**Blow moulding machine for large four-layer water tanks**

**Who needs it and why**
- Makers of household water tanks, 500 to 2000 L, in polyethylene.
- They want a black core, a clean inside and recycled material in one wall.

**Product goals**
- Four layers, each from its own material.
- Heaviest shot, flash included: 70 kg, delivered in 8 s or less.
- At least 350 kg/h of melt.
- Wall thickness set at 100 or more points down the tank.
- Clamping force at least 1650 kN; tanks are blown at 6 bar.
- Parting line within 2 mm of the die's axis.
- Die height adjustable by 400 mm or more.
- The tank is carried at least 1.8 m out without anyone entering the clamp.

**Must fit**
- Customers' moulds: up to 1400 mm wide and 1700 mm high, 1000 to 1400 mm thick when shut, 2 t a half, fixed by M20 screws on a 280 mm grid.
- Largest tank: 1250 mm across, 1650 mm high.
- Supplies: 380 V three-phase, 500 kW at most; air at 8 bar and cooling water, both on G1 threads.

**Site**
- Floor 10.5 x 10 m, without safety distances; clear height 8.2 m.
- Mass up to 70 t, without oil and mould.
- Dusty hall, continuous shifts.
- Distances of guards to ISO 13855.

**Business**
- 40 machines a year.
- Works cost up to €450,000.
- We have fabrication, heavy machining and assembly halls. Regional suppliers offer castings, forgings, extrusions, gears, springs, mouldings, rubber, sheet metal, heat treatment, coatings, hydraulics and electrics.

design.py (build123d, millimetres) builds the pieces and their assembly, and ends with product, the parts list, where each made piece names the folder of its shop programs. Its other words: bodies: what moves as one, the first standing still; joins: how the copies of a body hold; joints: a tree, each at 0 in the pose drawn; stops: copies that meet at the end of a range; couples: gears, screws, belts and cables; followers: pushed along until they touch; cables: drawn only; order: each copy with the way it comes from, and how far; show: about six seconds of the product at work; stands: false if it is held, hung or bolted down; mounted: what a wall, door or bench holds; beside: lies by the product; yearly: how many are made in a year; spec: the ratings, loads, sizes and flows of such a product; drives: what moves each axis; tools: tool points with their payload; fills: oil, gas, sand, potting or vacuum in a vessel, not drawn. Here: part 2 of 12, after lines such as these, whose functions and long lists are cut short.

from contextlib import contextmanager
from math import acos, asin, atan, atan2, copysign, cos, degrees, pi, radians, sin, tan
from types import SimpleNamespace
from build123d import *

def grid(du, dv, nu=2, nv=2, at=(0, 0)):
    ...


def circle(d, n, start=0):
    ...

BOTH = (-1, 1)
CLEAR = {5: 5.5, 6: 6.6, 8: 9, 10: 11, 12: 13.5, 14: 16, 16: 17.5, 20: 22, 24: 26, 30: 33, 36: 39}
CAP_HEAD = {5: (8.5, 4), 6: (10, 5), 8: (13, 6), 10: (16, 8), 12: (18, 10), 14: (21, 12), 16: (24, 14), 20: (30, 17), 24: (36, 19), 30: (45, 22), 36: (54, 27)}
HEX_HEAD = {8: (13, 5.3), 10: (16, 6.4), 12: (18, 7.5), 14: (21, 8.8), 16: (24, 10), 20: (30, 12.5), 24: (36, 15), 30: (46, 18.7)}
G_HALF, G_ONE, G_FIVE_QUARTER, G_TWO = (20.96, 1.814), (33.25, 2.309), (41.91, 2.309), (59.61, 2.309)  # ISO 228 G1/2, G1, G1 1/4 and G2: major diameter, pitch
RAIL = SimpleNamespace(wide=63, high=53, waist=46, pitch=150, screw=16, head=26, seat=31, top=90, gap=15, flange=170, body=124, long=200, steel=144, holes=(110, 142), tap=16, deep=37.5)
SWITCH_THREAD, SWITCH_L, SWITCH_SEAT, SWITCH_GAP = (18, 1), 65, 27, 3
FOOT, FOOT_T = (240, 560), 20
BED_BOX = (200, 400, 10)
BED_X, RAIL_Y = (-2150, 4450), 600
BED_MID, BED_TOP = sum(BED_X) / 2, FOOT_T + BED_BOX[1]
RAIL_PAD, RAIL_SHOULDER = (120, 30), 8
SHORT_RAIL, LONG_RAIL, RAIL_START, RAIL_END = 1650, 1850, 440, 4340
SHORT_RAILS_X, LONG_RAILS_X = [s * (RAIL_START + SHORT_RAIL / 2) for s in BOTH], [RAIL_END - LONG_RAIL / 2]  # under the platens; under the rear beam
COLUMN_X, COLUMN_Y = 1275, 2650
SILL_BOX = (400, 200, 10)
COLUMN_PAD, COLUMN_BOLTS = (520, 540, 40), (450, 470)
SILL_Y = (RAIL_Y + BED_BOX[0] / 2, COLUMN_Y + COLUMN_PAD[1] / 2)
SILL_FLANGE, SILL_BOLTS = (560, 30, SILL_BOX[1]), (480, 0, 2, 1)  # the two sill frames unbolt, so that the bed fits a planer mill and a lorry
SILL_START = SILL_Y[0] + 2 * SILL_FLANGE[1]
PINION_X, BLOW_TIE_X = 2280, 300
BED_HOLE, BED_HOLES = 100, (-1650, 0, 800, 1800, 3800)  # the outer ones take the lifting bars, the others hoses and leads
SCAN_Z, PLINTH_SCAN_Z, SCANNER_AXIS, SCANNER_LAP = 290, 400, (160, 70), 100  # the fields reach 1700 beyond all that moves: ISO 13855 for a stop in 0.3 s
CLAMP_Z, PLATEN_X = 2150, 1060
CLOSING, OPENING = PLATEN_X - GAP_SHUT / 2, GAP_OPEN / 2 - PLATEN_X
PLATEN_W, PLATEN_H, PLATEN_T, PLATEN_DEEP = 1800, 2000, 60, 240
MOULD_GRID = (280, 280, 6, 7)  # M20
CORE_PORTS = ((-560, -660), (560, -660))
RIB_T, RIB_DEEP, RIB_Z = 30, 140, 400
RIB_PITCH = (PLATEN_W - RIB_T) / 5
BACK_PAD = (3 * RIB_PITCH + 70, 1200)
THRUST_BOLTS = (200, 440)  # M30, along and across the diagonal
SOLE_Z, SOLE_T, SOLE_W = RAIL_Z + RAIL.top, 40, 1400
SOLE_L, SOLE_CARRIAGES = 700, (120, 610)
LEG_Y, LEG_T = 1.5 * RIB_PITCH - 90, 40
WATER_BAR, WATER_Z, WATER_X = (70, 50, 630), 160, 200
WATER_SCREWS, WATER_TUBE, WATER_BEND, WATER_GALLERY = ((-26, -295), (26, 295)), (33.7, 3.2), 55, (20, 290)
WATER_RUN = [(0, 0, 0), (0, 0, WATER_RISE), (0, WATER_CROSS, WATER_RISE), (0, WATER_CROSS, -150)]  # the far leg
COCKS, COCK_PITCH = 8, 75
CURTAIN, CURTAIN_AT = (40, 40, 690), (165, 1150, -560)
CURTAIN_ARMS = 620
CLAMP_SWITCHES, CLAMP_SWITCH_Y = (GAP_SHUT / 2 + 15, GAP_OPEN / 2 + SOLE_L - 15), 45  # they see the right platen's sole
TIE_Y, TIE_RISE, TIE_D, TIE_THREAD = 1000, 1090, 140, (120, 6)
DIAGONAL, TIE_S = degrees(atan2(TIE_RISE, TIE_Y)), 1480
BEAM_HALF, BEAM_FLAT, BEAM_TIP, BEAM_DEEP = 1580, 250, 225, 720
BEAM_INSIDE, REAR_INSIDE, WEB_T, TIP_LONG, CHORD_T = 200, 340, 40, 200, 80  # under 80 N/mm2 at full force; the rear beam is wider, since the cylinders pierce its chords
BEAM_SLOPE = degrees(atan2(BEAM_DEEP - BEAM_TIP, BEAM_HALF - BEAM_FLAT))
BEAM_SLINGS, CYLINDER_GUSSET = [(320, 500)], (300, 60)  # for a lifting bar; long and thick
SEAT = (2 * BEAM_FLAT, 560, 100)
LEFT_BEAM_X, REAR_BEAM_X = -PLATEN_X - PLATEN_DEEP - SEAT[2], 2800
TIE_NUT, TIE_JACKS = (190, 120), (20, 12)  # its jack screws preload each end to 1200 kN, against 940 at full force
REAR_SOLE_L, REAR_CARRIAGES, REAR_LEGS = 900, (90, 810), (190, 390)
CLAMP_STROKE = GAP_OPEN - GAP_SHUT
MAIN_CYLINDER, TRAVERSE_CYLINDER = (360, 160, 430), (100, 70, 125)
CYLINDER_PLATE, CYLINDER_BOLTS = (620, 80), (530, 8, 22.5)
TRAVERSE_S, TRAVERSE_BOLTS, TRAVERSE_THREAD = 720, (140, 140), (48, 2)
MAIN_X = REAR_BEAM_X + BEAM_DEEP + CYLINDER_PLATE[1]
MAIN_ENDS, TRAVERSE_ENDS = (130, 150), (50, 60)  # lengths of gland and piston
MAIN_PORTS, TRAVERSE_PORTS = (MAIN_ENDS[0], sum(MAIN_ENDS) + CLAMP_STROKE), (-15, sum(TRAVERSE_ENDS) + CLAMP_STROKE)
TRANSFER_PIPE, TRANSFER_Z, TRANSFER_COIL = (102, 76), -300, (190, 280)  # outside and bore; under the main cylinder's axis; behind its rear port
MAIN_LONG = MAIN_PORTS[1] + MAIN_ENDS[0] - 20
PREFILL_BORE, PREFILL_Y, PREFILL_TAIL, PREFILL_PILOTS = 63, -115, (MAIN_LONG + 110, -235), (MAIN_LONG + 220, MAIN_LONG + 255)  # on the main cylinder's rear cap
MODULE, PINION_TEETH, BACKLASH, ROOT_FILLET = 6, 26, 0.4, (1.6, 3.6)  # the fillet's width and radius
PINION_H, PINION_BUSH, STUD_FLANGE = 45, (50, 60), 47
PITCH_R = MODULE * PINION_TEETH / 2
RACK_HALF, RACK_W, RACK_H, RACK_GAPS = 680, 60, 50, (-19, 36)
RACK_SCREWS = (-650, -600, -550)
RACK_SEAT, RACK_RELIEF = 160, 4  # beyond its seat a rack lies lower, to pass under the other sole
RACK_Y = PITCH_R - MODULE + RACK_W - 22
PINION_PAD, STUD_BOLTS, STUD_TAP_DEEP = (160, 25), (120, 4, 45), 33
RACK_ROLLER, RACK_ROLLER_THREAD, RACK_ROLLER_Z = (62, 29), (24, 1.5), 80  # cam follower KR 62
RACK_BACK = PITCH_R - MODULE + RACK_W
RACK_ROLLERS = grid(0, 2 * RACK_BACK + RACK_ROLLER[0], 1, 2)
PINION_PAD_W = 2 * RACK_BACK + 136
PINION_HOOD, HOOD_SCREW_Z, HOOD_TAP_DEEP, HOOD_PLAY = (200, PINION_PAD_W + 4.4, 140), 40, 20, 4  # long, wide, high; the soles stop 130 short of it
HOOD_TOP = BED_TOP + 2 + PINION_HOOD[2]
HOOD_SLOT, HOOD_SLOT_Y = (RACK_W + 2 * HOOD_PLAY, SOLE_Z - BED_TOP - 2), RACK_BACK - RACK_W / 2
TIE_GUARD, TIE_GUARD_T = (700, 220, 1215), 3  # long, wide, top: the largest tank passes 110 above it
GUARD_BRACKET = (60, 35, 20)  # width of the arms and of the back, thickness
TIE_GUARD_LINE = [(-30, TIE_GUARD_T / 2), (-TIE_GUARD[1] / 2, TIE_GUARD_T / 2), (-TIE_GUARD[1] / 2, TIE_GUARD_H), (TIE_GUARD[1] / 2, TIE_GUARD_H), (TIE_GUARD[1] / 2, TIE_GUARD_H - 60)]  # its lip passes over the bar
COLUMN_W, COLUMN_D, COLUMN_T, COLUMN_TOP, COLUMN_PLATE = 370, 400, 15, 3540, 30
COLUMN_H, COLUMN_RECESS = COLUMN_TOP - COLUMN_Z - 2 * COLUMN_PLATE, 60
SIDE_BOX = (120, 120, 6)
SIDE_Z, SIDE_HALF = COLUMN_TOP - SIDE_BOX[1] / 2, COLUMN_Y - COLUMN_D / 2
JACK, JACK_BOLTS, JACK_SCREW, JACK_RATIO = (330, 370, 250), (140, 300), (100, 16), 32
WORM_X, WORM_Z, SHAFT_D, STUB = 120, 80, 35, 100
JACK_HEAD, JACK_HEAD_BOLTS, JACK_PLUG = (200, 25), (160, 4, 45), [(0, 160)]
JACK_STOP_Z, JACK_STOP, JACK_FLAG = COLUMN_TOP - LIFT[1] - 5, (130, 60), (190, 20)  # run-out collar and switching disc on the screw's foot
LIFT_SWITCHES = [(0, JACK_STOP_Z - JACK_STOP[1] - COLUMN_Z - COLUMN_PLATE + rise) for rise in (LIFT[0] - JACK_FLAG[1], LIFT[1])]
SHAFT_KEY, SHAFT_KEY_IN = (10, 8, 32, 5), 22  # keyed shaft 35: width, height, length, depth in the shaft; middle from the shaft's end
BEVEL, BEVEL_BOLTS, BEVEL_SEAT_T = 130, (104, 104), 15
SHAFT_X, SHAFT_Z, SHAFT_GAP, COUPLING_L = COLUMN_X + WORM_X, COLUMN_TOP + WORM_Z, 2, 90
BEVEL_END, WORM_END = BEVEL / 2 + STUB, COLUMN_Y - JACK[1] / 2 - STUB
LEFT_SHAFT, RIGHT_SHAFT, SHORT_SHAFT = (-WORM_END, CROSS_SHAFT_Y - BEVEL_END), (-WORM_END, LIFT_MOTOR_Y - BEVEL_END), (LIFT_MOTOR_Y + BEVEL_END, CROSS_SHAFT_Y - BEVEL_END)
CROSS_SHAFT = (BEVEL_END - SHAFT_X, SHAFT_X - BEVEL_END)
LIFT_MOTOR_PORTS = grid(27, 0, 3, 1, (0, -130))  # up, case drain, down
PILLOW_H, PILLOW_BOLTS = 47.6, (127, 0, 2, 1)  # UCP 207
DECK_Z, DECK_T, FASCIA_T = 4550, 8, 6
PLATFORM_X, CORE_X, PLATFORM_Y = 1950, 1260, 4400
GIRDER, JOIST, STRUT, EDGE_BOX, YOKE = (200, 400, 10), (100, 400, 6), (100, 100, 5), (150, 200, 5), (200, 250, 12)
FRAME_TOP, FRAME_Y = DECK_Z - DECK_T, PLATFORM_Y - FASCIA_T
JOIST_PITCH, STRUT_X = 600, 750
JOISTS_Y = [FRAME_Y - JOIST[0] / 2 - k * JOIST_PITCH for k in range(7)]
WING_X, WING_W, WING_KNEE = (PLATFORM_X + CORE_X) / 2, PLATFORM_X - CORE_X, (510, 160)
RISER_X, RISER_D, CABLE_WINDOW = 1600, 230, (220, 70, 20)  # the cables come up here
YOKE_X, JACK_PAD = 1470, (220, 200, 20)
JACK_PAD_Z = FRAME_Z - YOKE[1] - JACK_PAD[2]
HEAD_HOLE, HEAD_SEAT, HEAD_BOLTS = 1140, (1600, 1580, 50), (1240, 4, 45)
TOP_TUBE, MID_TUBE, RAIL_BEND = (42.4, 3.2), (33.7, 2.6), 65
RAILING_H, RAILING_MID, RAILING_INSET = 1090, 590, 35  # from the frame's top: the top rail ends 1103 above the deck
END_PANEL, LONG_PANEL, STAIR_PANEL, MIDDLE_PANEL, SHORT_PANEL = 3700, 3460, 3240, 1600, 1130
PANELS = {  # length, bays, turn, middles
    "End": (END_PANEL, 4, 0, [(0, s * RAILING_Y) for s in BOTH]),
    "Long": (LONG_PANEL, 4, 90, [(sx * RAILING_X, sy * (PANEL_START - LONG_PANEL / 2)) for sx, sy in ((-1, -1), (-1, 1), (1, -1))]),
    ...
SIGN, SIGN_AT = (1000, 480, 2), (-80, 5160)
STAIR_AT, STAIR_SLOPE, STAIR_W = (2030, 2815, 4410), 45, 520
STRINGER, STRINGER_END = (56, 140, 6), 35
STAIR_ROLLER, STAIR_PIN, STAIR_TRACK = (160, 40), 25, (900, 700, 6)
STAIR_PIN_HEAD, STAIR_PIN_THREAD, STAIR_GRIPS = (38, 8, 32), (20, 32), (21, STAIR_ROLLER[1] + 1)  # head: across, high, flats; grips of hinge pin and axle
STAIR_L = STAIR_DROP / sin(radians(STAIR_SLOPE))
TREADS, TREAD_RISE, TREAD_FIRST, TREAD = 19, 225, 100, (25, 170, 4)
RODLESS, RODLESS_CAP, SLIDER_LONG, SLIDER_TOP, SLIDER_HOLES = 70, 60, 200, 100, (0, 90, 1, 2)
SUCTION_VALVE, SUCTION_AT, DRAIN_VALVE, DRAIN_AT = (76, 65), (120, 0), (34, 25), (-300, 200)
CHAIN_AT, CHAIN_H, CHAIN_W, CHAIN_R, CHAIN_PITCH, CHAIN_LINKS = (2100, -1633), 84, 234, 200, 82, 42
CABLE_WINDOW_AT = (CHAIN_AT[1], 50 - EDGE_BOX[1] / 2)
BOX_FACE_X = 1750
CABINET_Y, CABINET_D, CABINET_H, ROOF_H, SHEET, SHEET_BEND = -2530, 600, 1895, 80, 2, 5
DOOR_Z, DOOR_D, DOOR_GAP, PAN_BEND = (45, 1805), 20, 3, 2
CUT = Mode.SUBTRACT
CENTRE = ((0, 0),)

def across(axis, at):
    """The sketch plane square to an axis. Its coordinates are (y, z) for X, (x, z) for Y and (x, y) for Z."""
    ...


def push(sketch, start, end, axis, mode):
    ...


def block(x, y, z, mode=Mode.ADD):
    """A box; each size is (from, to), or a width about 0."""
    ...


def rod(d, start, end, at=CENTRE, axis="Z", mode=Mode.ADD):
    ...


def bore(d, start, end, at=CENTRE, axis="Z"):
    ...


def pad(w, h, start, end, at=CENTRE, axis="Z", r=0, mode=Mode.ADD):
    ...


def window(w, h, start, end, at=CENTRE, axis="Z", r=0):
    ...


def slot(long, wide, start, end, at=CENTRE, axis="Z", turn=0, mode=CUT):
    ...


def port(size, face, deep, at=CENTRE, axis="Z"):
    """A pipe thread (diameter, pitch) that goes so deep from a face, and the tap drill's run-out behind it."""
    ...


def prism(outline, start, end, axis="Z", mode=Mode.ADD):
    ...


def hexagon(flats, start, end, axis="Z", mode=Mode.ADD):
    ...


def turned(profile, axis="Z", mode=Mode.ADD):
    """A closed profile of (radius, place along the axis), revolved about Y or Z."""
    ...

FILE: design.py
def sheet_section(line, t, r, plane):
    """Sheet bent along an open line (the middle of its thickness), with inside radius r."""
    points = [Vector(*p) for p in line]
    ways = [(b - a).normalized() for a, b in zip(points, points[1:])]
    sides = [Vector(-w.Y, w.X) for w in ways]
    mitres = [sides[0], *((a + b) / (1 + a.dot(b)) for a, b in zip(sides, sides[1:])), sides[-1]]
    left, right = ([p + m * s * t / 2 for p, m in zip(points, mitres)] for s in (1, -1))
    with BuildSketch(plane, mode=Mode.PRIVATE) as section:
        Polygon(*right, *left[::-1], align=None)
        for k in range(1, len(points) - 1):
            inner, outer = (left, right) if ways[k - 1].cross(ways[k]).Z > 0 else (right, left)
            fillet(section.vertices().sort_by_distance(inner[k])[0], r)
            fillet(section.vertices().sort_by_distance(outer[k])[0], r + t)
    return section.sketch


def folded(line, t, start, end, axis, r=None):
    push(sheet_section(line, t, r or t, across(axis, start)), start, end, axis, Mode.ADD)


def pan(x, y, z):
    """Sheet with a flange folded toward +y along each edge; each size is (from, to), outside."""
    (face, back), corner = (y[0] + SHEET / 2, y[1]), SHEET + PAN_BEND
    (left, right), (low, high) = ((a + SHEET / 2, b - SHEET / 2) for a, b in (x, z))
    folded([(left, back), (left, face), (right, face), (right, back)], SHEET, z[0] + corner, z[1] - corner, "Z", PAN_BEND)
    folded([(back, low), (face, low), (face, high), (back, high)], SHEET, x[0] + corner, x[1] - corner, "X", PAN_BEND)


# ---------------------------------------------------------------- Stock shapes
def flat(x, y, z, *holes, axis="Z"):
    """A rectangular plate with through holes along an axis, each group as (diameter, places)."""
    with BuildPart() as part:
        block(x, y, z)
        reach = (x, y, z)["XYZ".index(axis)]
        for d, places in holes:
            bore(d, *(reach if isinstance(reach, tuple) else (-reach / 2, reach / 2)), places, axis)
    return part.part


def profiled(outline, start, end, axis, *holes):
    """A plate cut to an outline."""
    with BuildPart() as part:
        prism(outline, start, end, axis)
        for d, places in holes:
            bore(d, start, end, places, axis)
    return part.part


def box_section(section, length, axis):
    """Hollow section (w, h, wall), centred on the origin."""
    w, h, wall = section
    with BuildPart() as part:
        pad(w, h, -length / 2, length / 2, axis=axis, r=1.5 * wall)
        window(w - 2 * wall, h - 2 * wall, -length / 2, length / 2, axis=axis, r=0.5 * wall)
    return part.part


def channel(section, length):
    """Channel (w, h, wall) along x, its back on y = 0 and its flanges toward +y."""
    w, h, wall = section
    with BuildPart() as part:
        block(length, (0, w), h)
        block(length, (wall, w), h - 2 * wall, CUT)
    return part.part


def round_bar(d, start, end, axis="Z", inside=0):
    with BuildPart() as part:
        rod(d, start, end, axis=axis)
        if inside:
            bore(inside, start, end, axis=axis)
    return part.part


def bent_tube(points, tube, radius):
    """Tube (d, wall) bent through corner points; a wall of 0 gives solid rod."""
    with BuildPart() as part:
        with BuildLine() as path:
            FilletPolyline(*points, radius=radius)
        with BuildSketch(Plane(points[0], z_dir=Vector(points[1]) - Vector(points[0]))):
            Circle(tube[0] / 2)
            if tube[1]:
                Circle(tube[0] / 2 - tube[1], mode=CUT)
        sweep(path=path.wire())
    return part.part


# ---------------------------------------------------------------- Standard parts that several modules use
def make_screw(d, length):
    head, key = CAP_HEAD[d]
    with BuildPart() as part:
        rod(d, -length, 0)
        rod(head, 0, d)
        hexagon(key, d / 2, d, mode=CUT)
    return part.part


def make_bolt(d, length):
    flats, high = HEX_HEAD[d]
    with BuildPart() as part:
        rod(d, -length, 0)
        hexagon(flats, 0, high)
    return part.part


def rail_outline(size, play=0):
    w, n, h = size.wide / 2 + play, size.waist / 2 + play, size.high
    half = [(w, -play), (w, 0.45 * h), (n, 0.58 * h), (n, 0.68 * h), (w, 0.8 * h), (w, h + play)]
    return half + [(-y, z) for y, z in half[::-1]]


def rail_holes(size, length, at=(0, 0)):
    return grid(size.pitch, 0, length // size.pitch, 1, at)


def guide_rail(size, length):
    with BuildPart() as part:
        prism(rail_outline(size), -length / 2, length / 2, "X")
        bore(CLEAR[size.screw], 0, size.high, rail_holes(size, length))
        bore(size.head, size.seat, size.high, rail_holes(size, length))
    return part.part


def guide_carriage(size):
    with BuildPart() as part:
        block(size.long, size.body, (size.gap, size.top - 2))
        block(size.steel, size.flange, (size.top - size.deep, size.top))
        rod(8, 0, size.long / 2 + 12, [(0, size.top - 16)], "X")  # grease nipple
        prism(rail_outline(size, 0.1), -size.long, size.long, "X", CUT)
        bore(size.tap, size.top - size.deep, size.top, grid(*size.holes))
    return part.part


def rodless_holes(stroke):
    return grid(44, stroke + SLIDER_LONG + RODLESS_CAP)


def rodless_ports(stroke):
    return grid(stroke + SLIDER_LONG + 28, 0, 2, 1, (0, RODLESS / 2))


def rodless_barrel(stroke):
    """Along y, on z = 0; the piston's yoke runs in the slot on top."""
    room = stroke + SLIDER_LONG
    with BuildPart() as part:
        pad(RODLESS, RODLESS, -room / 2 - RODLESS_CAP, room / 2 + RODLESS_CAP, [(0, RODLESS / 2)], "Y", r=4)
        bore(50, -room / 2, room / 2, [(0, RODLESS / 2)], "Y")
        block(12, room, (RODLESS / 2, RODLESS), CUT)
        bore(CLEAR[8], 0, RODLESS, rodless_holes(stroke))
        rod(18, RODLESS / 2, RODLESS / 2 + 15, rodless_ports(stroke), "X")  # push-in 10
        bore(10, -4, RODLESS, rodless_ports(stroke), "X")
        bore(7, -room / 2 - 14, room / 2 + 14, [(0, RODLESS / 2)], "Y")
    return part.part


def rodless_slider():
    with BuildPart() as part:
        rod(49.8, -SLIDER_LONG / 2, SLIDER_LONG / 2, [(0, RODLESS / 2)], "Y")
        block(11.8, SLIDER_LONG - 40, (RODLESS / 2, RODLESS + 1))
        block(RODLESS, SLIDER_LONG, (RODLESS + 0.1, SLIDER_TOP))
        bore(8, SLIDER_TOP - 20, SLIDER_TOP, grid(*SLIDER_HOLES))
    return part.part


def tensioner(thread_d, size, jacks):
    """A nut on its hardened washer, standing on z = 0. A ring of sunk jack screws stretches the stud, and so locks the nut."""
    (d, high), (screw, count) = size, jacks
    with BuildPart() as part:
        turned([(thread_d / 2, 0), (d / 2, 0), (d / 2, 10), (d / 2 - 2, 12), (d / 2, 14), (d / 2, high - 4), (d / 2 - 4, high), (thread_d / 2, high)])
        bore(screw, high - 2, high, circle((d + thread_d) / 2, count))
        with BuildSketch(Plane.XY.offset(high)):
            with Locations(*circle((d + thread_d) / 2, count)):
                RegularPolygon(screw / 4, 6, major_radius=False)
        extrude(amount=-14, mode=CUT)
    return part.part


def make_proximity_switch():
    """The sensing face lies on z = 0 and looks up."""
    with BuildPart() as part:
        rod(SWITCH_THREAD[0], -46, 0)
        rod(12, -SWITCH_L, -46)  # M12 male
        hexagon(24, -SWITCH_SEAT - 4, -SWITCH_SEAT)
    return part.part


# ---------------------------------------------------------------- Bed
def make_bed_foot():
    return flat(*FOOT, (0, FOOT_T), (CLEAR[24], grid(0, FOOT[1] - 80, 1, 2, (-50, 0))), (24, grid(0, FOOT[1] - 80, 1, 2, (50, 0))))  # anchor holes, jacking threads


def bed_rail_holes():
    return [hole for long, middles in ((SHORT_RAIL, SHORT_RAILS_X), (LONG_RAIL, LONG_RAILS_X)) for x in middles for hole in rail_holes(RAIL, long, (x - BED_MID, 0))]


def make_bed_beam():
    with BuildPart() as part:
        add(box_section(BED_BOX, BED_X[1] - BED_X[0], "X"))
        bore(BED_HOLE, -BED_BOX[0], BED_BOX[0], [(x - BED_MID, 0) for x in BED_HOLES], "Y")
        bore(CLEAR[RAIL.screw], 0, BED_BOX[1], bed_rail_holes())  # the rail pad's taps run out here
    return part.part


def make_bed_tie():
    return box_section(BED_BOX, 2 * RAIL_Y - BED_BOX[0], "Y")


def make_sill():
    return box_section(SILL_BOX, SILL_Y[1] - SILL_START, "Y")


def make_sill_pad():
    return flat(*SILL_FLANGE, (24, grid(*SILL_BOLTS)), axis="Y")


def sill_bolts():
    return [hole for s in BOTH for hole in grid(*SILL_BOLTS, at=(s * COLUMN_X, 0))]


def make_sill_flange():
    wide, thick, high = SILL_FLANGE
    return flat(2 * COLUMN_X + wide, thick, high, (CLEAR[24], sill_bolts()), axis="Y")


def make_cross_sill():
    return box_section(SILL_BOX, 2 * COLUMN_X - SILL_BOX[0], "X")


def make_rail_pad():
    (wide, thick), long = RAIL_PAD, BED_X[1] - BED_X[0]
    with BuildPart() as part:
        block(long, wide, (0, thick))
        block(long, (RAIL.wide / 2, wide / 2), (thick, thick + RAIL_SHOULDER))  # datum edge
        bore(RAIL.screw, 0, thick, bed_rail_holes())
    return part.part


def make_plain_rail_pad():
    """Without a datum edge: its rails are set parallel to the others."""
    return flat(BED_X[1] - BED_X[0], RAIL_PAD[0], (0, RAIL_PAD[1]), (RAIL.screw, bed_rail_holes()))


def make_column_pad():
    return flat(*COLUMN_PAD[:2], (0, COLUMN_PAD[2]), (24, grid(*COLUMN_BOLTS)))


def make_pinion_pad():
    """The stud stands on its floor; the two cheeks carry the rollers that keep the racks in mesh."""
    with BuildPart() as part:
        block(PINION_PAD[0], PINION_PAD_W, (0, RACK_ROLLER_Z))
        block(PINION_PAD[0], 2 * RACK_BACK + 8, (PINION_PAD[1], RACK_ROLLER_Z), CUT)
        bore(12, 0, PINION_PAD[1], circle(*STUD_BOLTS))
        bore(RACK_ROLLER_THREAD[0], 22, RACK_ROLLER_Z, RACK_ROLLERS)
        for s in BOTH:
            bore(8, s * PINION_PAD_W / 2, s * (PINION_PAD_W / 2 - HOOD_TAP_DEEP), [(0, HOOD_SCREW_Z)], "Y")
    return part.part


def make_pinion_hood():
    """Covers the pinion, the rollers and their nips. Its top lies on y = 0, and the racks pass through slots in two of its flanges."""
    (long, wide, high), (slot_w, slot_h) = PINION_HOOD, HOOD_SLOT
    with BuildPart() as part:
        pan((-long / 2, long / 2), (0, high), (-wide / 2, wide / 2))
        window(slot_h, slot_w, -long, long, grid(0, 2 * HOOD_SLOT_Y, 1, 2, (high - slot_h / 2, 0)), "X")
        bore(CLEAR[8], -wide, wide, [(0, HOOD_TOP - BED_TOP - HOOD_SCREW_Z)])
    return part.part


def make_area_scanner():
    """Its bracket lies on y = 0, and it scans the plane z = 0."""
    x, y = SCANNER_AXIS
    with BuildPart() as part:
        folded([(3, -200), (3, -103), (y + 60, -103)], 6, 0, x + 60, "X")
        pad(110, 110, -100, -25, [SCANNER_AXIS], r=20)
        with Locations((x, y, 0)):
            Cone(38, 50, 50)  # optics
        rod(104, 25, 45, [SCANNER_AXIS])
        rod(15, x - 75, x, [(y, -70)], "X")  # plug M12
    return part.part


def switch_bracket_line():
    return [(2.5, BED_TOP - 80 - SOLE_Z + SWITCH_GAP + SWITCH_SEAT), (2.5, 2.5), (CLAMP_SWITCH_Y + 25, 2.5)]


def make_switch_bracket():
    with BuildPart() as part:
        folded(switch_bracket_line(), 5, -25, 25, "X")
        bore(SWITCH_THREAD[0], 0, 5, [(0, CLAMP_SWITCH_Y)])
    return part.part


def make_short_rail():
    return guide_rail(RAIL, SHORT_RAIL)


def make_long_rail():
    return guide_rail(RAIL, LONG_RAIL)


def make_clamp_carriage():
    return guide_carriage(RAIL)


def make_guard_bracket():
    """A fork: the blow table's hoses rise between its arms."""
    arm, back, thick = GUARD_BRACKET
    reach = SILL_Y[0] - TIE_Y - TIE_GUARD[1] / 2
    with BuildPart() as part:
        block(2 * BLOW_TIE_X + arm, (reach, 0), (-thick, 0))
        window(2 * BLOW_TIE_X - arm, -2 * (reach + back), -thick, 0, [(0, reach)], r=20)
        bore(10, -thick, 0, grid(2 * BLOW_TIE_X, 0, 2, 1, (0, SILL_Y[0] - TIE_Y - 60)))
    return part.part


def make_tie_bar_guard():
    with BuildPart() as part:
        folded(TIE_GUARD_LINE, TIE_GUARD_T, -TIE_GUARD[0] / 2, TIE_GUARD[0] / 2, "X")
        bore(CLEAR[10], 0, TIE_GUARD_T, grid(2 * BLOW_TIE_X, 0, 2, 1, (0, -60)))
    return part.part


# ---------------------------------------------------------------- Platens
def diagonal(places, side=1):
    """(y, z) of places given along and across the tie bars' diagonal."""
    c, s = cos(radians(DIAGONAL)), sin(radians(DIAGONAL))
    return [(side * (u * c - v * s), u * s + v * c) for u, v in places]


def make_platen():
    with BuildPart() as part:
        block((0, PLATEN_T), PLATEN_W, PLATEN_H)
        bore(20, 0, PLATEN_T, grid(*MOULD_GRID), "X")
        bore(70, 0, PLATEN_T, CORE_PORTS, "X")
        bore(150, 0, 20, CORE_PORTS, "X")
    return part.part


def make_platen_side():
    holes = [(WATER_X + s * x, WATER_Z + z) for x, z in WATER_SCREWS for s in BOTH]
    return flat((PLATEN_T, PLATEN_DEEP), RIB_T, PLATEN_H, (8, holes), axis="Y")


def make_platen_rim():
    return flat((PLATEN_T, PLATEN_DEEP), PLATEN_W - 2 * RIB_T, RIB_T)


def make_platen_rib():
    with BuildPart() as part:
        block((PLATEN_T, PLATEN_T + RIB_DEEP), RIB_T, PLATEN_H - 2 * RIB_T)
        window(RIB_DEEP + 4, RIB_T + 3, -RIB_T, RIB_T, grid(0, 2 * RIB_Z, 1, 2, (PLATEN_T + RIB_DEEP, 0)), "Y")  # halved into the cross ribs
    return part.part


def make_platen_cross_rib():
    with BuildPart() as part:
        block((PLATEN_T, PLATEN_T + RIB_DEEP), PLATEN_W - 2 * RIB_T, RIB_T)
        window(RIB_DEEP + 4, RIB_T + 3, -RIB_T, RIB_T, grid(0, RIB_PITCH, 1, 4, (PLATEN_T, 0)))
    return part.part


def make_left_back_pad():
    return flat((PLATEN_T + RIB_DEEP, PLATEN_DEEP), *BACK_PAD, (30, diagonal(grid(*THRUST_BOLTS), -1)), axis="X")


def make_right_back_pad():
    rods = diagonal(grid(2 * TRAVERSE_S, 0, 2, 1))
    return flat((PLATEN_T + RIB_DEEP, PLATEN_DEEP), *BACK_PAD, (30, diagonal(grid(*THRUST_BOLTS))), (TRAVERSE_THREAD[0], rods), axis="X")


def make_lifting_lug():
    with BuildPart() as part:
        rod(100, -12.5, 12.5, [(0, 50)], "Y")
        block(100, 25, (0, 50))
        bore(56, -12.5, 12.5, [(0, 52)], "Y")
    return part.part


def make_platen_leg():
    seat = CLAMP_Z - PLATEN_H / 2 - SOLE_Z - SOLE_T
    return profiled([(10, 0), (SOLE_L - 20, 0), (SOLE_L - 20, 80), (PLATEN_DEEP, seat), (10, seat)], -LEG_T / 2, LEG_T / 2, "Y")


def carriage_holes(places):
    return [hole for x in places for s in BOTH for hole in grid(*RAIL.holes, at=(x, s * RAIL_Y))]


def make_platen_sole():
    rack = [(PINION_X - PLATEN_X + x, -RACK_Y) for x in RACK_SCREWS]
    return flat((0, SOLE_L), SOLE_W, (0, SOLE_T), (CLEAR[16], carriage_holes(SOLE_CARRIAGES)), (CLEAR[12], rack))


def make_water_manifold():
    """The lower gallery feeds four cocks; the upper one gathers the return from the other four."""
    (wide, deep, high), (d, long) = WATER_BAR, WATER_GALLERY
    with BuildPart() as part:
        block(wide, (-deep, 0), high)
        for s in BOTH:
            bore(d, s * high / 2, s * (high / 2 - long), [(0, -deep / 2)])
            with Locations(Pos(0, -deep / 2, s * (high / 2 - long)) * Rot(90 + 90 * s, 0, 0)):
                Cone(d / 2, 0, 0.3 * d, align=(Align.CENTER, Align.CENTER, Align.MIN), mode=CUT)
        port(G_ONE, -high / 2, 20, [(0, -deep / 2)])  # G1 inlet
        port(G_HALF, -deep, 16, grid(0, COCK_PITCH, 1, COCKS), "Y")  # G1/2 ports
        bore(CLEAR[8], -deep, 0, WATER_SCREWS, "Y")
    return part.part


def make_water_riser():
    """Leads the return over the platen's top edge, to a G1 male end on the far side."""
    x, y, z = WATER_RUN[-1]
    with BuildPart() as part:
        add(bent_tube(WATER_RUN, WATER_TUBE, WATER_BEND))
        with Locations((x, y, z)):
            add(round_bar(40, 0, 20, inside=G_ONE[0]), mode=CUT)
    return part.part


def make_riser_clip():
    """Its foot lies on y = 0, beside the pipe."""
    r, reach = WATER_TUBE[0] / 2, WATER_SCREWS[1][0]
    with BuildPart() as part:
        rod(2 * r + 4, -12, 12, [(0, r)])
        block((0, r + 2), (0, r), 24)
        block((0, reach + 12), (0, 2), 24)
        bore(2 * r, -12, 12, [(0, r)])
        block((-r - 2, r), (-2, r), 24, CUT)
        bore(CLEAR[8], 0, 2, [(reach, 0)], "Y")
    return part.part


def make_water_cock():
    with BuildPart() as part:
        rod(G_HALF[0], 0, 14, axis="Y")
        hexagon(30, -50, 0, "Y")
        rod(16, -85, -50, axis="Y")
        rod(12, 0, 30, [(0, -25)])
        block(16, (-95, -15), (30, 35))
        bore(11, -85, 14, axis="Y")
    return part.part


def make_curtain_arm():
    reach = CURTAIN_AT[1] - PLATEN_W / 2
    with BuildPart() as part:
        block(10, (-reach - 20, 0), CURTAIN_ARMS + 50)
        window(2 * reach, CURTAIN_ARMS - 50, -5, 5, [(-reach - 30, 0)], "X", r=20)
        bore(CLEAR[6], -5, 5, grid(0, CURTAIN_ARMS, 1, 2, (-reach, 0)), "X")
    return part.part


def make_light_curtain():
    with BuildPart() as part:
        pad(*CURTAIN[:2], -CURTAIN[2] / 2, CURTAIN[2] / 2, r=5)
        block((-CURTAIN[0] / 2, 1 - CURTAIN[0] / 2), 20, 600, CUT)
        bore(6, CURTAIN[0] / 2 - 12, CURTAIN[0] / 2, grid(0, CURTAIN_ARMS, 1, 2), "X")
    return part.part


# ---------------------------------------------------------------- Diagonal beams, tie bars and cylinders
def make_beam_web():
    half = [(0, BEAM_HALF), (BEAM_TIP, BEAM_HALF), (BEAM_DEEP, BEAM_FLAT)]
    return profiled(half + [(x, -y) for x, y in half[::-1]], -WEB_T / 2, WEB_T / 2, "Z", (80, BEAM_SLINGS))


def beam_tip(wide):
    return flat((0, BEAM_TIP), TIP_LONG, wide, (TIE_THREAD[0] + 1, CENTRE), axis="X")


def make_beam_tip():
    return beam_tip(BEAM_INSIDE)


def make_rear_beam_tip():
    return beam_tip(REAR_INSIDE)


def make_beam_chord():
    return flat((0, CHORD_T), 2 * (BEAM_HALF - TIP_LONG), BEAM_INSIDE)


def make_rear_beam_chord():
    traverse = grid(2 * TRAVERSE_S, 0, 2, 1)
    with BuildPart() as part:
        block((0, CHORD_T), 2 * (BEAM_HALF - TIP_LONG), REAR_INSIDE)
        bore(MAIN_CYLINDER[1] + 6, 0, CHORD_T, axis="X")
        bore(TRAVERSE_CYLINDER[2] + 1, 0, CHORD_T, traverse, "X")
        bore(16, 0, 42, [hole for at in traverse for hole in grid(*TRAVERSE_BOLTS, at=at)], "X")
    return part.part


def beam_back_outline():
    """The sloping chord; its ends are mitred, to butt on the cap and to clear the tie nut."""
    long, mitre = (BEAM_HALF - TIP_LONG - BEAM_FLAT) / cos(radians(BEAM_SLOPE)), CHORD_T * tan(radians(BEAM_SLOPE))
    return [(0, 0), (0, long), (-CHORD_T, long + mitre), (-CHORD_T, mitre)]


def make_beam_back():
    return profiled(beam_back_outline(), -BEAM_INSIDE / 2, BEAM_INSIDE / 2, "Z")


def traverse_window():
    slope = radians(BEAM_SLOPE)
    window(190, 140, -CHORD_T, 0, [(round((TRAVERSE_S - BEAM_FLAT) / cos(slope) + CHORD_T / 2 * tan(slope)), 0)], "X", r=60)


def make_rear_beam_back():
    with BuildPart() as part:
        prism(beam_back_outline(), -REAR_INSIDE / 2, REAR_INSIDE / 2)
        traverse_window()
    return part.part


def make_beam_cap():
    return flat((BEAM_DEEP - CHORD_T, BEAM_DEEP), 2 * BEAM_FLAT, BEAM_INSIDE)


def make_rear_beam_cap():
    return flat((BEAM_DEEP - CHORD_T, BEAM_DEEP), 2 * BEAM_FLAT, REAR_INSIDE, (MAIN_CYLINDER[1] + 6, CENTRE), axis="X")


def make_cylinder_gusset():
    """Leads the pull of the main cylinder's screws from its plate into a web."""
    (long, thick), web, rim = CYLINDER_GUSSET, REAR_INSIDE / 2 + WEB_T, CYLINDER_PLATE[0] / 2
    return profiled([(0, web), (0, rim), (-80, rim), (-long, web + 20), (-long, web)], -thick / 2, thick / 2, "Y")


def make_beam_seat():
    return flat((-SEAT[2], 0), *SEAT[:2], (CLEAR[30], grid(*THRUST_BOLTS)), axis="X")


def make_cylinder_plate():
    wide, thick = CYLINDER_PLATE
    return flat((0, thick), wide, wide, (MAIN_CYLINDER[1] + 6, CENTRE), (36, circle(*CYLINDER_BOLTS)), axis="X")


def make_rear_leg():
    slope = radians(DIAGONAL)
    under = CLAMP_Z - SOLE_Z - SOLE_T - (REAR_INSIDE / 2 + WEB_T) / cos(slope)
    return profiled([(-500, 0), (500, 0), (250, under + 250 * tan(slope)), (-500, under - 500 * tan(slope))], -RIB_T / 2, RIB_T / 2, "X", (400, [(-20, 600)]))


def make_rear_sole():
    rack = [(PINION_X - REAR_BEAM_X - x, RACK_Y) for x in RACK_SCREWS]
    return flat((0, REAR_SOLE_L), SOLE_W, (0, SOLE_T), (CLEAR[16], carriage_holes(REAR_CARRIAGES)), (CLEAR[12], rack))


def make_tie_bar():
    half, end = (REAR_BEAM_X - LEFT_BEAM_X) / 2, BEAM_TIP + TIE_NUT[1] + 10
    with BuildPart() as part:
        rod(TIE_THREAD[0], -half - end, half + end, axis="X")
        chamfer(part.edges().filter_by(GeomType.CIRCLE), 5)
        rod(TIE_D, -half, half, axis="X")
    return part.part


def make_tie_nut():
    return tensioner(TIE_THREAD[0], TIE_NUT, TIE_JACKS)


def clamp_barrel(sizes, gland, piston):
    """A barrel along +x from its flange face, with the room for the clamp's stroke."""
    bore_d, rod_d, outside = sizes
    rod(outside, 0, 2 * gland + piston + CLAMP_STROKE - 20, axis="X")
    bore(bore_d, gland, gland + piston + CLAMP_STROKE, axis="X")
    bore(rod_d + 0.2, -gland, gland, axis="X")


def clamp_rod(sizes, gland, piston, reach, thread, thread_long):
    bore_d, rod_d, _ = sizes
    front = gland + 2 * CLOSING
    with BuildPart() as part:
        rod(bore_d - 0.2, front, front + piston, axis="X")
        rod(rod_d, -reach, front, axis="X")
        rod(thread, -reach - thread_long, -reach, axis="X")
    return part.part


def make_main_cylinder():
    """While the small cylinders traverse, the transfer valve links both sides of the piston, and the prefill valve
    passes the rod's volume from and to the tank. Both shut to build the clamping force."""
    drillings, rear, pipe = [(x, 0) for x in MAIN_PORTS], MAIN_PORTS[1], [(0, TRANSFER_Z)]
    prefill, tail = [(PREFILL_Y, 0)], [(PREFILL_TAIL[0], 0)]
    with BuildPart() as part:
        rod(600, 0, 70, axis="X")
        clamp_barrel(MAIN_CYLINDER, *MAIN_ENDS)
        bore(CLEAR[36], 0, 70, circle(*CYLINDER_BOLTS), "X")
        pad(110, 110, -245, -205, drillings, "Y", r=10)  # port pads
        pad(160, 130, -365, -245, drillings[1:], "Y")  # pilot check valve, which holds the clamp shut
        bore(38, -365, -140, drillings, "Y")
        pad(116, 130, TRANSFER_Z - 70, -195, drillings, r=10)
        rod(TRANSFER_PIPE[0], *MAIN_PORTS, pipe, "X")
        pad(110, 110, rear, rear + TRANSFER_COIL[0], pipe, "X", r=8)  # its pilot stage and coil
        rod(56, rear, rear + TRANSFER_COIL[1], pipe, "X")
        bore(TRANSFER_PIPE[1], *MAIN_PORTS, pipe, "X")
        bore(TRANSFER_PIPE[1] + 4, TRANSFER_Z - 42, -120, drillings)
        rod(50, rear + 100, rear + 180, axis="X")  # head of the stroke transducer
        pad(136, 136, MAIN_LONG, MAIN_LONG + 25, prefill, "X", r=16)
        rod(110, MAIN_LONG, MAIN_LONG + 200, prefill, "X")
        rod(80, MAIN_LONG, MAIN_LONG + 275, prefill, "X")
        rod(SUCTION_VALVE[0], PREFILL_TAIL[1], PREFILL_Y, tail, "Y")
        bore(PREFILL_BORE, rear, PREFILL_TAIL[0] + 45, prefill, "X")
        bore(SUCTION_VALVE[1], PREFILL_TAIL[1], PREFILL_Y, tail, "Y")
        bore(16, PREFILL_Y - 40, PREFILL_Y - 20, [(x, 0) for x in PREFILL_PILOTS], "Y")
    return part.part


def make_main_rod():
    return clamp_rod(MAIN_CYLINDER, *MAIN_ENDS, MAIN_X - PLATEN_X - PLATEN_DEEP - SEAT[2], TIE_THREAD[0], 95)


def make_rod_flange():
    return flat((0, SEAT[2]), 320, SEAT[1], (TIE_THREAD[0], CENTRE), (CLEAR[30], grid(*THRUST_BOLTS)), axis="X")


def make_traverse_cylinder():
    with BuildPart() as part:
        pad(180, 180, -30, 0, axis="X", r=15)
        clamp_barrel(TRAVERSE_CYLINDER, *TRAVERSE_ENDS)
        bore(19, -90, -38, [(x, 0) for x in TRAVERSE_PORTS])  # ports
        bore(10, TRAVERSE_PORTS[0], TRAVERSE_ENDS[0], [(0, -44)], "X")
        bore(CLEAR[16], -30, 0, grid(*TRAVERSE_BOLTS), "X")
    return part.part


def make_traverse_rod():
    return clamp_rod(TRAVERSE_CYLINDER, *TRAVERSE_ENDS, REAR_BEAM_X - PLATEN_X - PLATEN_DEEP, TRAVERSE_THREAD[0], 38)


# ---------------------------------------------------------------- Synchroniser
def make_rack():
    """As it lies on the pinion's -y side; the origin is on the pinion's axis."""
    tip, root = MODULE - PITCH_R, -1.25 * MODULE - PITCH_R
    wide, narrow = (pi * MODULE / 4 + BACKLASH / 2 + rise * tan(radians(20)) for rise in (MODULE, -1.25 * MODULE))
    with BuildPart() as part:
        block(2 * RACK_HALF, (tip - RACK_W, tip), (-RACK_H, 0))
        with BuildSketch():
            with Locations(*[(k * pi * MODULE, 0) for k in range(*RACK_GAPS)]):
                Polygon((-narrow, root), (narrow, root), (wide, tip), (-wide, tip), align=None)
        extrude(amount=-RACK_H, mode=CUT)
        block((RACK_SEAT - RACK_HALF, RACK_HALF), (tip - RACK_W, tip), (-RACK_RELIEF, 0), CUT)
        bore(12, -30, 0, [(x, -RACK_Y) for x in RACK_SCREWS])
    return part.part


def make_pinion():
    base, root, tip = PITCH_R * cos(radians(20)), PITCH_R - 1.25 * MODULE, PITCH_R + MODULE

    def flank(r, side):
        pressure = acos(base / r)
        half = pi / (2 * PINION_TEETH) + tan(radians(20)) - radians(20) - tan(pressure) + pressure
        return side * r * sin(half), r * cos(half)

    radii = [base + (tip - base) * k / 4 for k in range(5)]
    with BuildSketch() as tooth:
        with BuildLine():
            for side in BOTH:
                Spline(*[flank(r, side) for r in radii])
            Line(flank(tip, -1), flank(tip, 1))
            feet = [(flank(base, side)[0] + side * ROOT_FILLET[0], root - 0.4) for side in BOTH]
            for side, foot in zip(BOTH, feet):
                RadiusArc(flank(base, side), foot, -side * ROOT_FILLET[1])
            Polyline(feet[0], (0, root - 2), feet[1])
        make_face()
    with BuildPart() as part:
        with BuildSketch():
            Circle(root)
            with PolarLocations(0, PINION_TEETH):
                add(tooth.sketch)
        extrude(amount=PINION_H)
        bore(PINION_BUSH[1], 0, PINION_H)
    return part.part


def make_pinion_bush():
    return round_bar(PINION_BUSH[1] + 0.04, 0, PINION_H, inside=PINION_BUSH[0])


def stud_outline():
    """From the tip down: lead-in, journal, thrust face, flange."""
    r, top = PINION_BUSH[0] / 2 - 0.03, STUD_FLANGE + PINION_H + 0.3
    return [(r - 1, top), (r, top - 2), (r, STUD_FLANGE), (40, STUD_FLANGE), (40, STUD_FLANGE - 3), (73, STUD_FLANGE - 3), (73, 0)]


def make_pinion_stud():
    top = stud_outline()[0][1]
    with BuildPart() as part:
        turned([(0, 0), *stud_outline()[::-1], (0, top)])
        bore(CLEAR[12], 0, STUD_FLANGE, circle(*STUD_BOLTS))
        bore(20, 11, STUD_FLANGE, circle(*STUD_BOLTS))
        bore(12, top - STUD_TAP_DEEP, top)
    return part.part


def make_pinion_washer():
    return round_bar(75, 0, 6, inside=CLEAR[12])


def make_rack_roller_stud():
    high = RACK_ROLLER[1] + 1.2
    with BuildPart() as part:
        turned([(0, -49.5), (RACK_ROLLER_THREAD[0] / 2, -49.5), (RACK_ROLLER_THREAD[0] / 2, 0), (22, 0), (22, 4), (15, 4), (15, high - 4), (22, high - 4), (22, high), (0, high)])
        hexagon(14, high - 8, high, mode=CUT)
    return part.part


def make_rack_roller():
    r, top = RACK_ROLLER[0] / 2, RACK_ROLLER[1] + 0.6
    with BuildPart() as part:
        turned([(r, 0.6), (r, top), (22.2, top), (22.2, top - 3.5), (15.03, top - 3.5), (15.03, 4.1), (22.2, 4.1), (22.2, 0.6)])
    return part.part


# ---------------------------------------------------------------- Columns and lift
def make_column_foot():
    return flat(*COLUMN_PAD[:2], (0, COLUMN_PLATE), (CLEAR[24], grid(*COLUMN_BOLTS)))


def make_column_face():
    return flat(COLUMN_W, COLUMN_T, (0, COLUMN_H))


def make_column_web():
    return flat(COLUMN_T, COLUMN_D - 2 * COLUMN_T, (0, COLUMN_H))


def make_switch_web():
    return flat(COLUMN_T, COLUMN_D - 2 * COLUMN_T, (0, COLUMN_H), (SWITCH_THREAD[0], LIFT_SWITCHES), axis="X")

def make_column_top():
    return flat(COLUMN_W, COLUMN_D, (0, COLUMN_PLATE), (JACK_FLAG[0] + 10, CENTRE), (20, grid(*JACK_BOLTS)))


def make_side_beam():
    return box_section(SIDE_BOX, 2 * SIDE_HALF, "Y")


def make_bevel_seat():
    with BuildPart() as part:
        block((-WORM_X - SIDE_BOX[0] / 2, 75), 180, (0, BEVEL_SEAT_T))
        window(70, 130, 0, BEVEL_SEAT_T, r=30)
        bore(10, 0, BEVEL_SEAT_T, grid(*BEVEL_BOLTS))
    return part.part


def make_bearing_seat():
    return flat((-WORM_X - SIDE_BOX[0] / 2, 90), 60, (0, WORM_Z - PILLOW_H), (14, grid(*PILLOW_BOLTS)))


def make_jack_housing():
    with BuildPart() as part:
        pad(*JACK[:2], 0, JACK[2], r=8)
        bore(JACK_SCREW[0] + 0.2, 0, JACK[2])
        bore(190.4, WORM_Z - 40, WORM_Z + 40.1)
        bore(50.2, -100, 100, [(WORM_X, WORM_Z)], "Y")
        bore(SHAFT_D + 0.1, -JACK[1] / 2, JACK[1] / 2, [(WORM_X, WORM_Z)], "Y")
        bore(CLEAR[20], 0, JACK[2], grid(*JACK_BOLTS))
        bore(33, 175, JACK[2], grid(*JACK_BOLTS))
        bore(24, -JACK[1] / 2, 8 - JACK[1] / 2, JACK_PLUG, "Y")  # sunk grease plugs
        bore(24, JACK[1] / 2 - 8, JACK[1] / 2, JACK_PLUG, "Y")
    return part.part


def stub_key(end, side=1):
    block(10, (side * (end - 85), side * (end - 5)), (0, SHAFT_D / 2 + 3))  # keyed shaft 35


def make_jack_worm():
    with BuildPart() as part:
        rod(SHAFT_D, -JACK[1] / 2, JACK[1] / 2 + STUB, axis="Y")
        rod(49.6, -99.9, 99.9, axis="Y")
        stub_key(JACK[1] / 2 + STUB)
    return part.part


def make_jack_wheel():
    return round_bar(190, WORM_Z - 40, WORM_Z + 40, inside=JACK_SCREW[0] + 0.2)


def make_jack_screw():
    stop = JACK_STOP_Z - JACK_PAD_Z
    with BuildPart() as part:
        rod(JACK_HEAD[0], -JACK_HEAD[1], 0)
        rod(JACK_SCREW[0], stop, 0)
        rod(JACK_STOP[0], stop - JACK_STOP[1], stop)
        rod(JACK_FLAG[0], stop - JACK_STOP[1] - JACK_FLAG[1], stop - JACK_STOP[1])
        bore(CLEAR[12], -JACK_HEAD[1], 0, circle(*JACK_HEAD_BOLTS))
    return part.part


def make_bevel_box():
    with BuildPart() as part:
        block(BEVEL, BEVEL, BEVEL)
        block(90, 90, 90, CUT)
        bore(SHAFT_D + 0.1, -BEVEL / 2, BEVEL / 2, axis="Y")
        bore(SHAFT_D + 0.1, -BEVEL / 2, 0, axis="X")
        for axis in "XZ":
            bore(CLEAR[10], -BEVEL / 2, BEVEL / 2, grid(*BEVEL_BOLTS), axis)
    return part.part


def bevel_gear(start):
    with BuildPart() as part:
        turned([(0, 27), (26.8, 27), (39.8, 40), (39.8, 44.9), (0, 44.9)], "Y")
        rod(SHAFT_D, start, BEVEL_END, axis="Y")
        stub_key(BEVEL_END)
        if start < 0:
            stub_key(BEVEL_END, -1)
            rod(45, -44.9, -41, axis="Y")
    return part.part


def make_bevel_through_shaft():
    return bevel_gear(-BEVEL_END)


def make_bevel_branch_shaft():
    return bevel_gear(27)


def key_places(span):
    return grid(0, span[1] - span[0] - 2 * (SHAFT_GAP + SHAFT_KEY_IN), 1, 2)


def lift_shaft(span):
    half, (wide, _, long, deep) = (span[1] - span[0]) / 2 - SHAFT_GAP, SHAFT_KEY
    with BuildPart() as part:
        rod(SHAFT_D, -half, half, axis="Y")
        chamfer(part.edges().filter_by(GeomType.CIRCLE), 1)
        slot(long, wide, SHAFT_D / 2 - deep, SHAFT_D, key_places(span), turn=90)
    return part.part


def make_shaft_key():
    wide, high, long, deep = SHAFT_KEY
    with BuildPart() as part:
        slot(long, wide, SHAFT_D / 2 - deep, SHAFT_D / 2 - deep + high, turn=90, mode=Mode.ADD)
    return part.part


def make_left_lift_shaft():
    return lift_shaft(LEFT_SHAFT)


def make_right_lift_shaft():
    return lift_shaft(RIGHT_SHAFT)


def make_short_lift_shaft():
    return lift_shaft(SHORT_SHAFT)


def make_cross_shaft():
    return lift_shaft(CROSS_SHAFT)


def make_shaft_coupling():
    with BuildPart() as part:
        rod(60, -COUPLING_L / 2, COUPLING_L / 2, axis="Y")
        bore(SHAFT_D, -COUPLING_L / 2, COUPLING_L / 2, axis="Y")
        block(10, COUPLING_L, (0, SHAFT_D / 2 + 3.3), CUT)
        block(2, COUPLING_L, (-30, 0), CUT)
    return part.part


def make_pillow_block():
    with BuildPart() as part:
        block(167, 48, (0, 18))
        block(80, 32, (0, PILLOW_H))
        rod(92, -16, 16, [(0, PILLOW_H)], "Y")
        rod(48, -21, 21, [(0, PILLOW_H)], "Y")
        bore(SHAFT_D + 0.04, -21, 21, [(0, PILLOW_H)], "Y")
        bore(17, 0, 18, grid(*PILLOW_BOLTS))
    return part.part


def make_lift_motor():
    with BuildPart() as part:
        pad(140, 140, -18, 0, r=16)
        rod(110, -90, 0)
        pad(125, 125, -175, -90, r=24)
        rod(130, -225, -175)
        block((0, 85), 80, (-165, -100))
        bore(16, 55, 85, LIFT_MOTOR_PORTS, "X")
        bore(CLEAR[10], -18, 0, grid(*BEVEL_BOLTS))
        bore(SHAFT_D + 0.1, -100, 0)
    return part.part


def make_lift_motor_shaft():
    end = WORM_Z + SIDE_BOX[1] + BEVEL_SEAT_T - BEVEL_END - SHAFT_GAP
    with BuildPart() as part:
        rod(SHAFT_D, -100, end)
        block((-SHAFT_D / 2 - 3, 0), SHAFT_KEY[0], (end - 38, end - 6))  # keyed shaft 35
    return part.part


# ---------------------------------------------------------------- Platform
def make_girder():
    return box_section(GIRDER, 2 * FRAME_Y, "Y")


def make_end_joist():
    return box_section(JOIST, 2 * (CORE_X - GIRDER[0]), "X")


def make_joist():
    with BuildPart() as part:
        add(make_end_joist())
        window(STRUT[0], STRUT[1], -JOIST[0], JOIST[0], grid(STRUT_X, 0, 3, 1, (0, (STRUT[1] - JOIST[1]) / 2)), "Y")  # the struts lie flush in these notches
    return part.part


def make_strut():
    return box_section(STRUT, JOISTS_Y[0] - JOISTS_Y[-1] - JOIST[0], "Y")


def make_yoke():
    return box_section(YOKE, 2 * (YOKE_X - FASCIA_T), "X")


def make_yoke_cap():
    return flat(FASCIA_T, *YOKE[:2])


def make_jack_pad():
    return flat(*JACK_PAD[:2], (0, JACK_PAD[2]), (12, circle(*JACK_HEAD_BOLTS)))


def wing_outline(wide):
    step = GIRDER[1] - EDGE_BOX[1]
    return [(0, 0), WING_KNEE, (WING_KNEE[0], step), (wide, step), (wide, GIRDER[1]), (0, GIRDER[1])]


def make_wing_bracket():
    return profiled(wing_outline(WING_W - EDGE_BOX[0]), -5, 5, "Y")


def make_wing_fascia():
    return profiled(wing_outline(WING_W), -FASCIA_T / 2, FASCIA_T / 2, "Y")


def make_core_fascia():
    return flat(2 * CORE_X, FASCIA_T, (0, GIRDER[1]))


def make_left_edge_beam():
    return box_section(EDGE_BOX, 2 * FRAME_Y, "Y")


def make_right_edge_beam():
    with BuildPart() as part:
        add(make_left_edge_beam())
        window(*CABLE_WINDOW[:2], -EDGE_BOX[0], EDGE_BOX[0], [CABLE_WINDOW_AT], "X", r=CABLE_WINDOW[2])  # the cables pass through
    return part.part


def panel_legs(long, bays, turn, at):
    return grid(0, long / bays, 1, bays + 1, at) if turn else grid(long / bays, 0, bays + 1, 1, at)


def deck(x_mid, wide, *holes):
    """The railing's legs are let through the plate, and stand on the frame."""
    legs = [(x - x_mid, y) for *panel, middles in PANELS.values() for at in middles for x, y in panel_legs(*panel, at) if abs(x - x_mid) < wide / 2]
    return flat(wide, 2 * PLATFORM_Y, (0, DECK_T), (TOP_TUBE[0] + 0.1, legs), *holes)


def make_core_deck():
    return deck(0, 2 * CORE_X, (HEAD_HOLE, CENTRE))


def make_left_wing_deck():
    return deck(-WING_X, WING_W)


def make_right_wing_deck():
    return deck(WING_X, WING_W, (8, deck_box_bolts(BOX_FACE_X - WING_X)), (RISER_D, [(RISER_X - WING_X, CHAIN_AT[1])]))


def make_head_seat():
    return flat(*HEAD_SEAT[:2], (0, HEAD_SEAT[2]), (HEAD_HOLE, CENTRE), (30, circle(*HEAD_BOLTS)))


# ---------------------------------------------------------------- Railing and stair
def hoop_run(long):
    return [(-long / 2, 0, 0), (-long / 2, 0, RAILING_H), (long / 2, 0, RAILING_H), (long / 2, 0, 0)]


def hoop(long):
    return bent_tube(hoop_run(long), TOP_TUBE, RAIL_BEND)


def knee_rail(long):
    """Coped to the legs at both ends."""
    with BuildPart() as part:
        add(round_bar(MID_TUBE[0], 10 - long / 2, long / 2 - 10, "X", MID_TUBE[0] - 2 * MID_TUBE[1]))
        bore(TOP_TUBE[0] + 0.1, -30, 30, grid(long, 0, 2, 1))
    return part.part


def post(high, mid):
    """Coped to the handrail, and drilled for the knee rail."""
    with BuildPart() as part:
        add(round_bar(TOP_TUBE[0], 0, high - 8, inside=TOP_TUBE[0] - 2 * TOP_TUBE[1]))
        bore(TOP_TUBE[0] + 0.1, -30, 30, [(0, high)], "X")
        bore(MID_TUBE[0] + 0.1, -30, 30, [(0, mid)], "X")
    return part.part


def make_end_hoop():
    return hoop(END_PANEL)


def make_long_hoop():
    return hoop(LONG_PANEL)


def make_landing_hoop():
    return hoop(STAIR_PANEL)


def make_middle_hoop():
    return hoop(MIDDLE_PANEL)


def make_short_hoop():
    return hoop(SHORT_PANEL)


def make_end_knee_rail():
    return knee_rail(END_PANEL)


def make_long_knee_rail():
    return knee_rail(LONG_PANEL)


def make_landing_knee_rail():
    return knee_rail(STAIR_PANEL)


def make_middle_knee_rail():
    return knee_rail(MIDDLE_PANEL)


def make_short_knee_rail():
    return knee_rail(SHORT_PANEL)


def make_railing_post():
    return post(RAILING_H, RAILING_MID)


def make_sign():
    return flat(SIGN[0], (-SIGN[2], 0), SIGN[1])


def make_stair_lug():
    return profiled([(PLATFORM_X - STAIR_AT[0], -50), (15, -30), (30, -15), (30, 15), (15, 30), (PLATFORM_X - STAIR_AT[0], 90)], -10, 10, "Y", (STAIR_PIN, CENTRE))


def make_stringer():
    with BuildPart() as part:
        add(channel(STRINGER, STAIR_L + 2 * STRINGER_END))
        bore(STAIR_PIN_THREAD[0] + 0.5, 0, STRINGER[2], grid(STAIR_L, 0, 2, 1), "Y")
    return part.part


def make_tread():
    return channel(TREAD, STAIR_W)


def stair_pin_outline(grip):
    """From the threaded tip to the head; the shoulder bears on the stringer at y = 0."""
    (d, long), (head, high, _), r = STAIR_PIN_THREAD, STAIR_PIN_HEAD, STAIR_PIN / 2 - 0.15
    return [(d / 2 - 2, long), (d / 2, long - 2), (d / 2, 0), (r, 0), (r, -grip), (head / 2, -grip), (head / 2, -grip - high)]
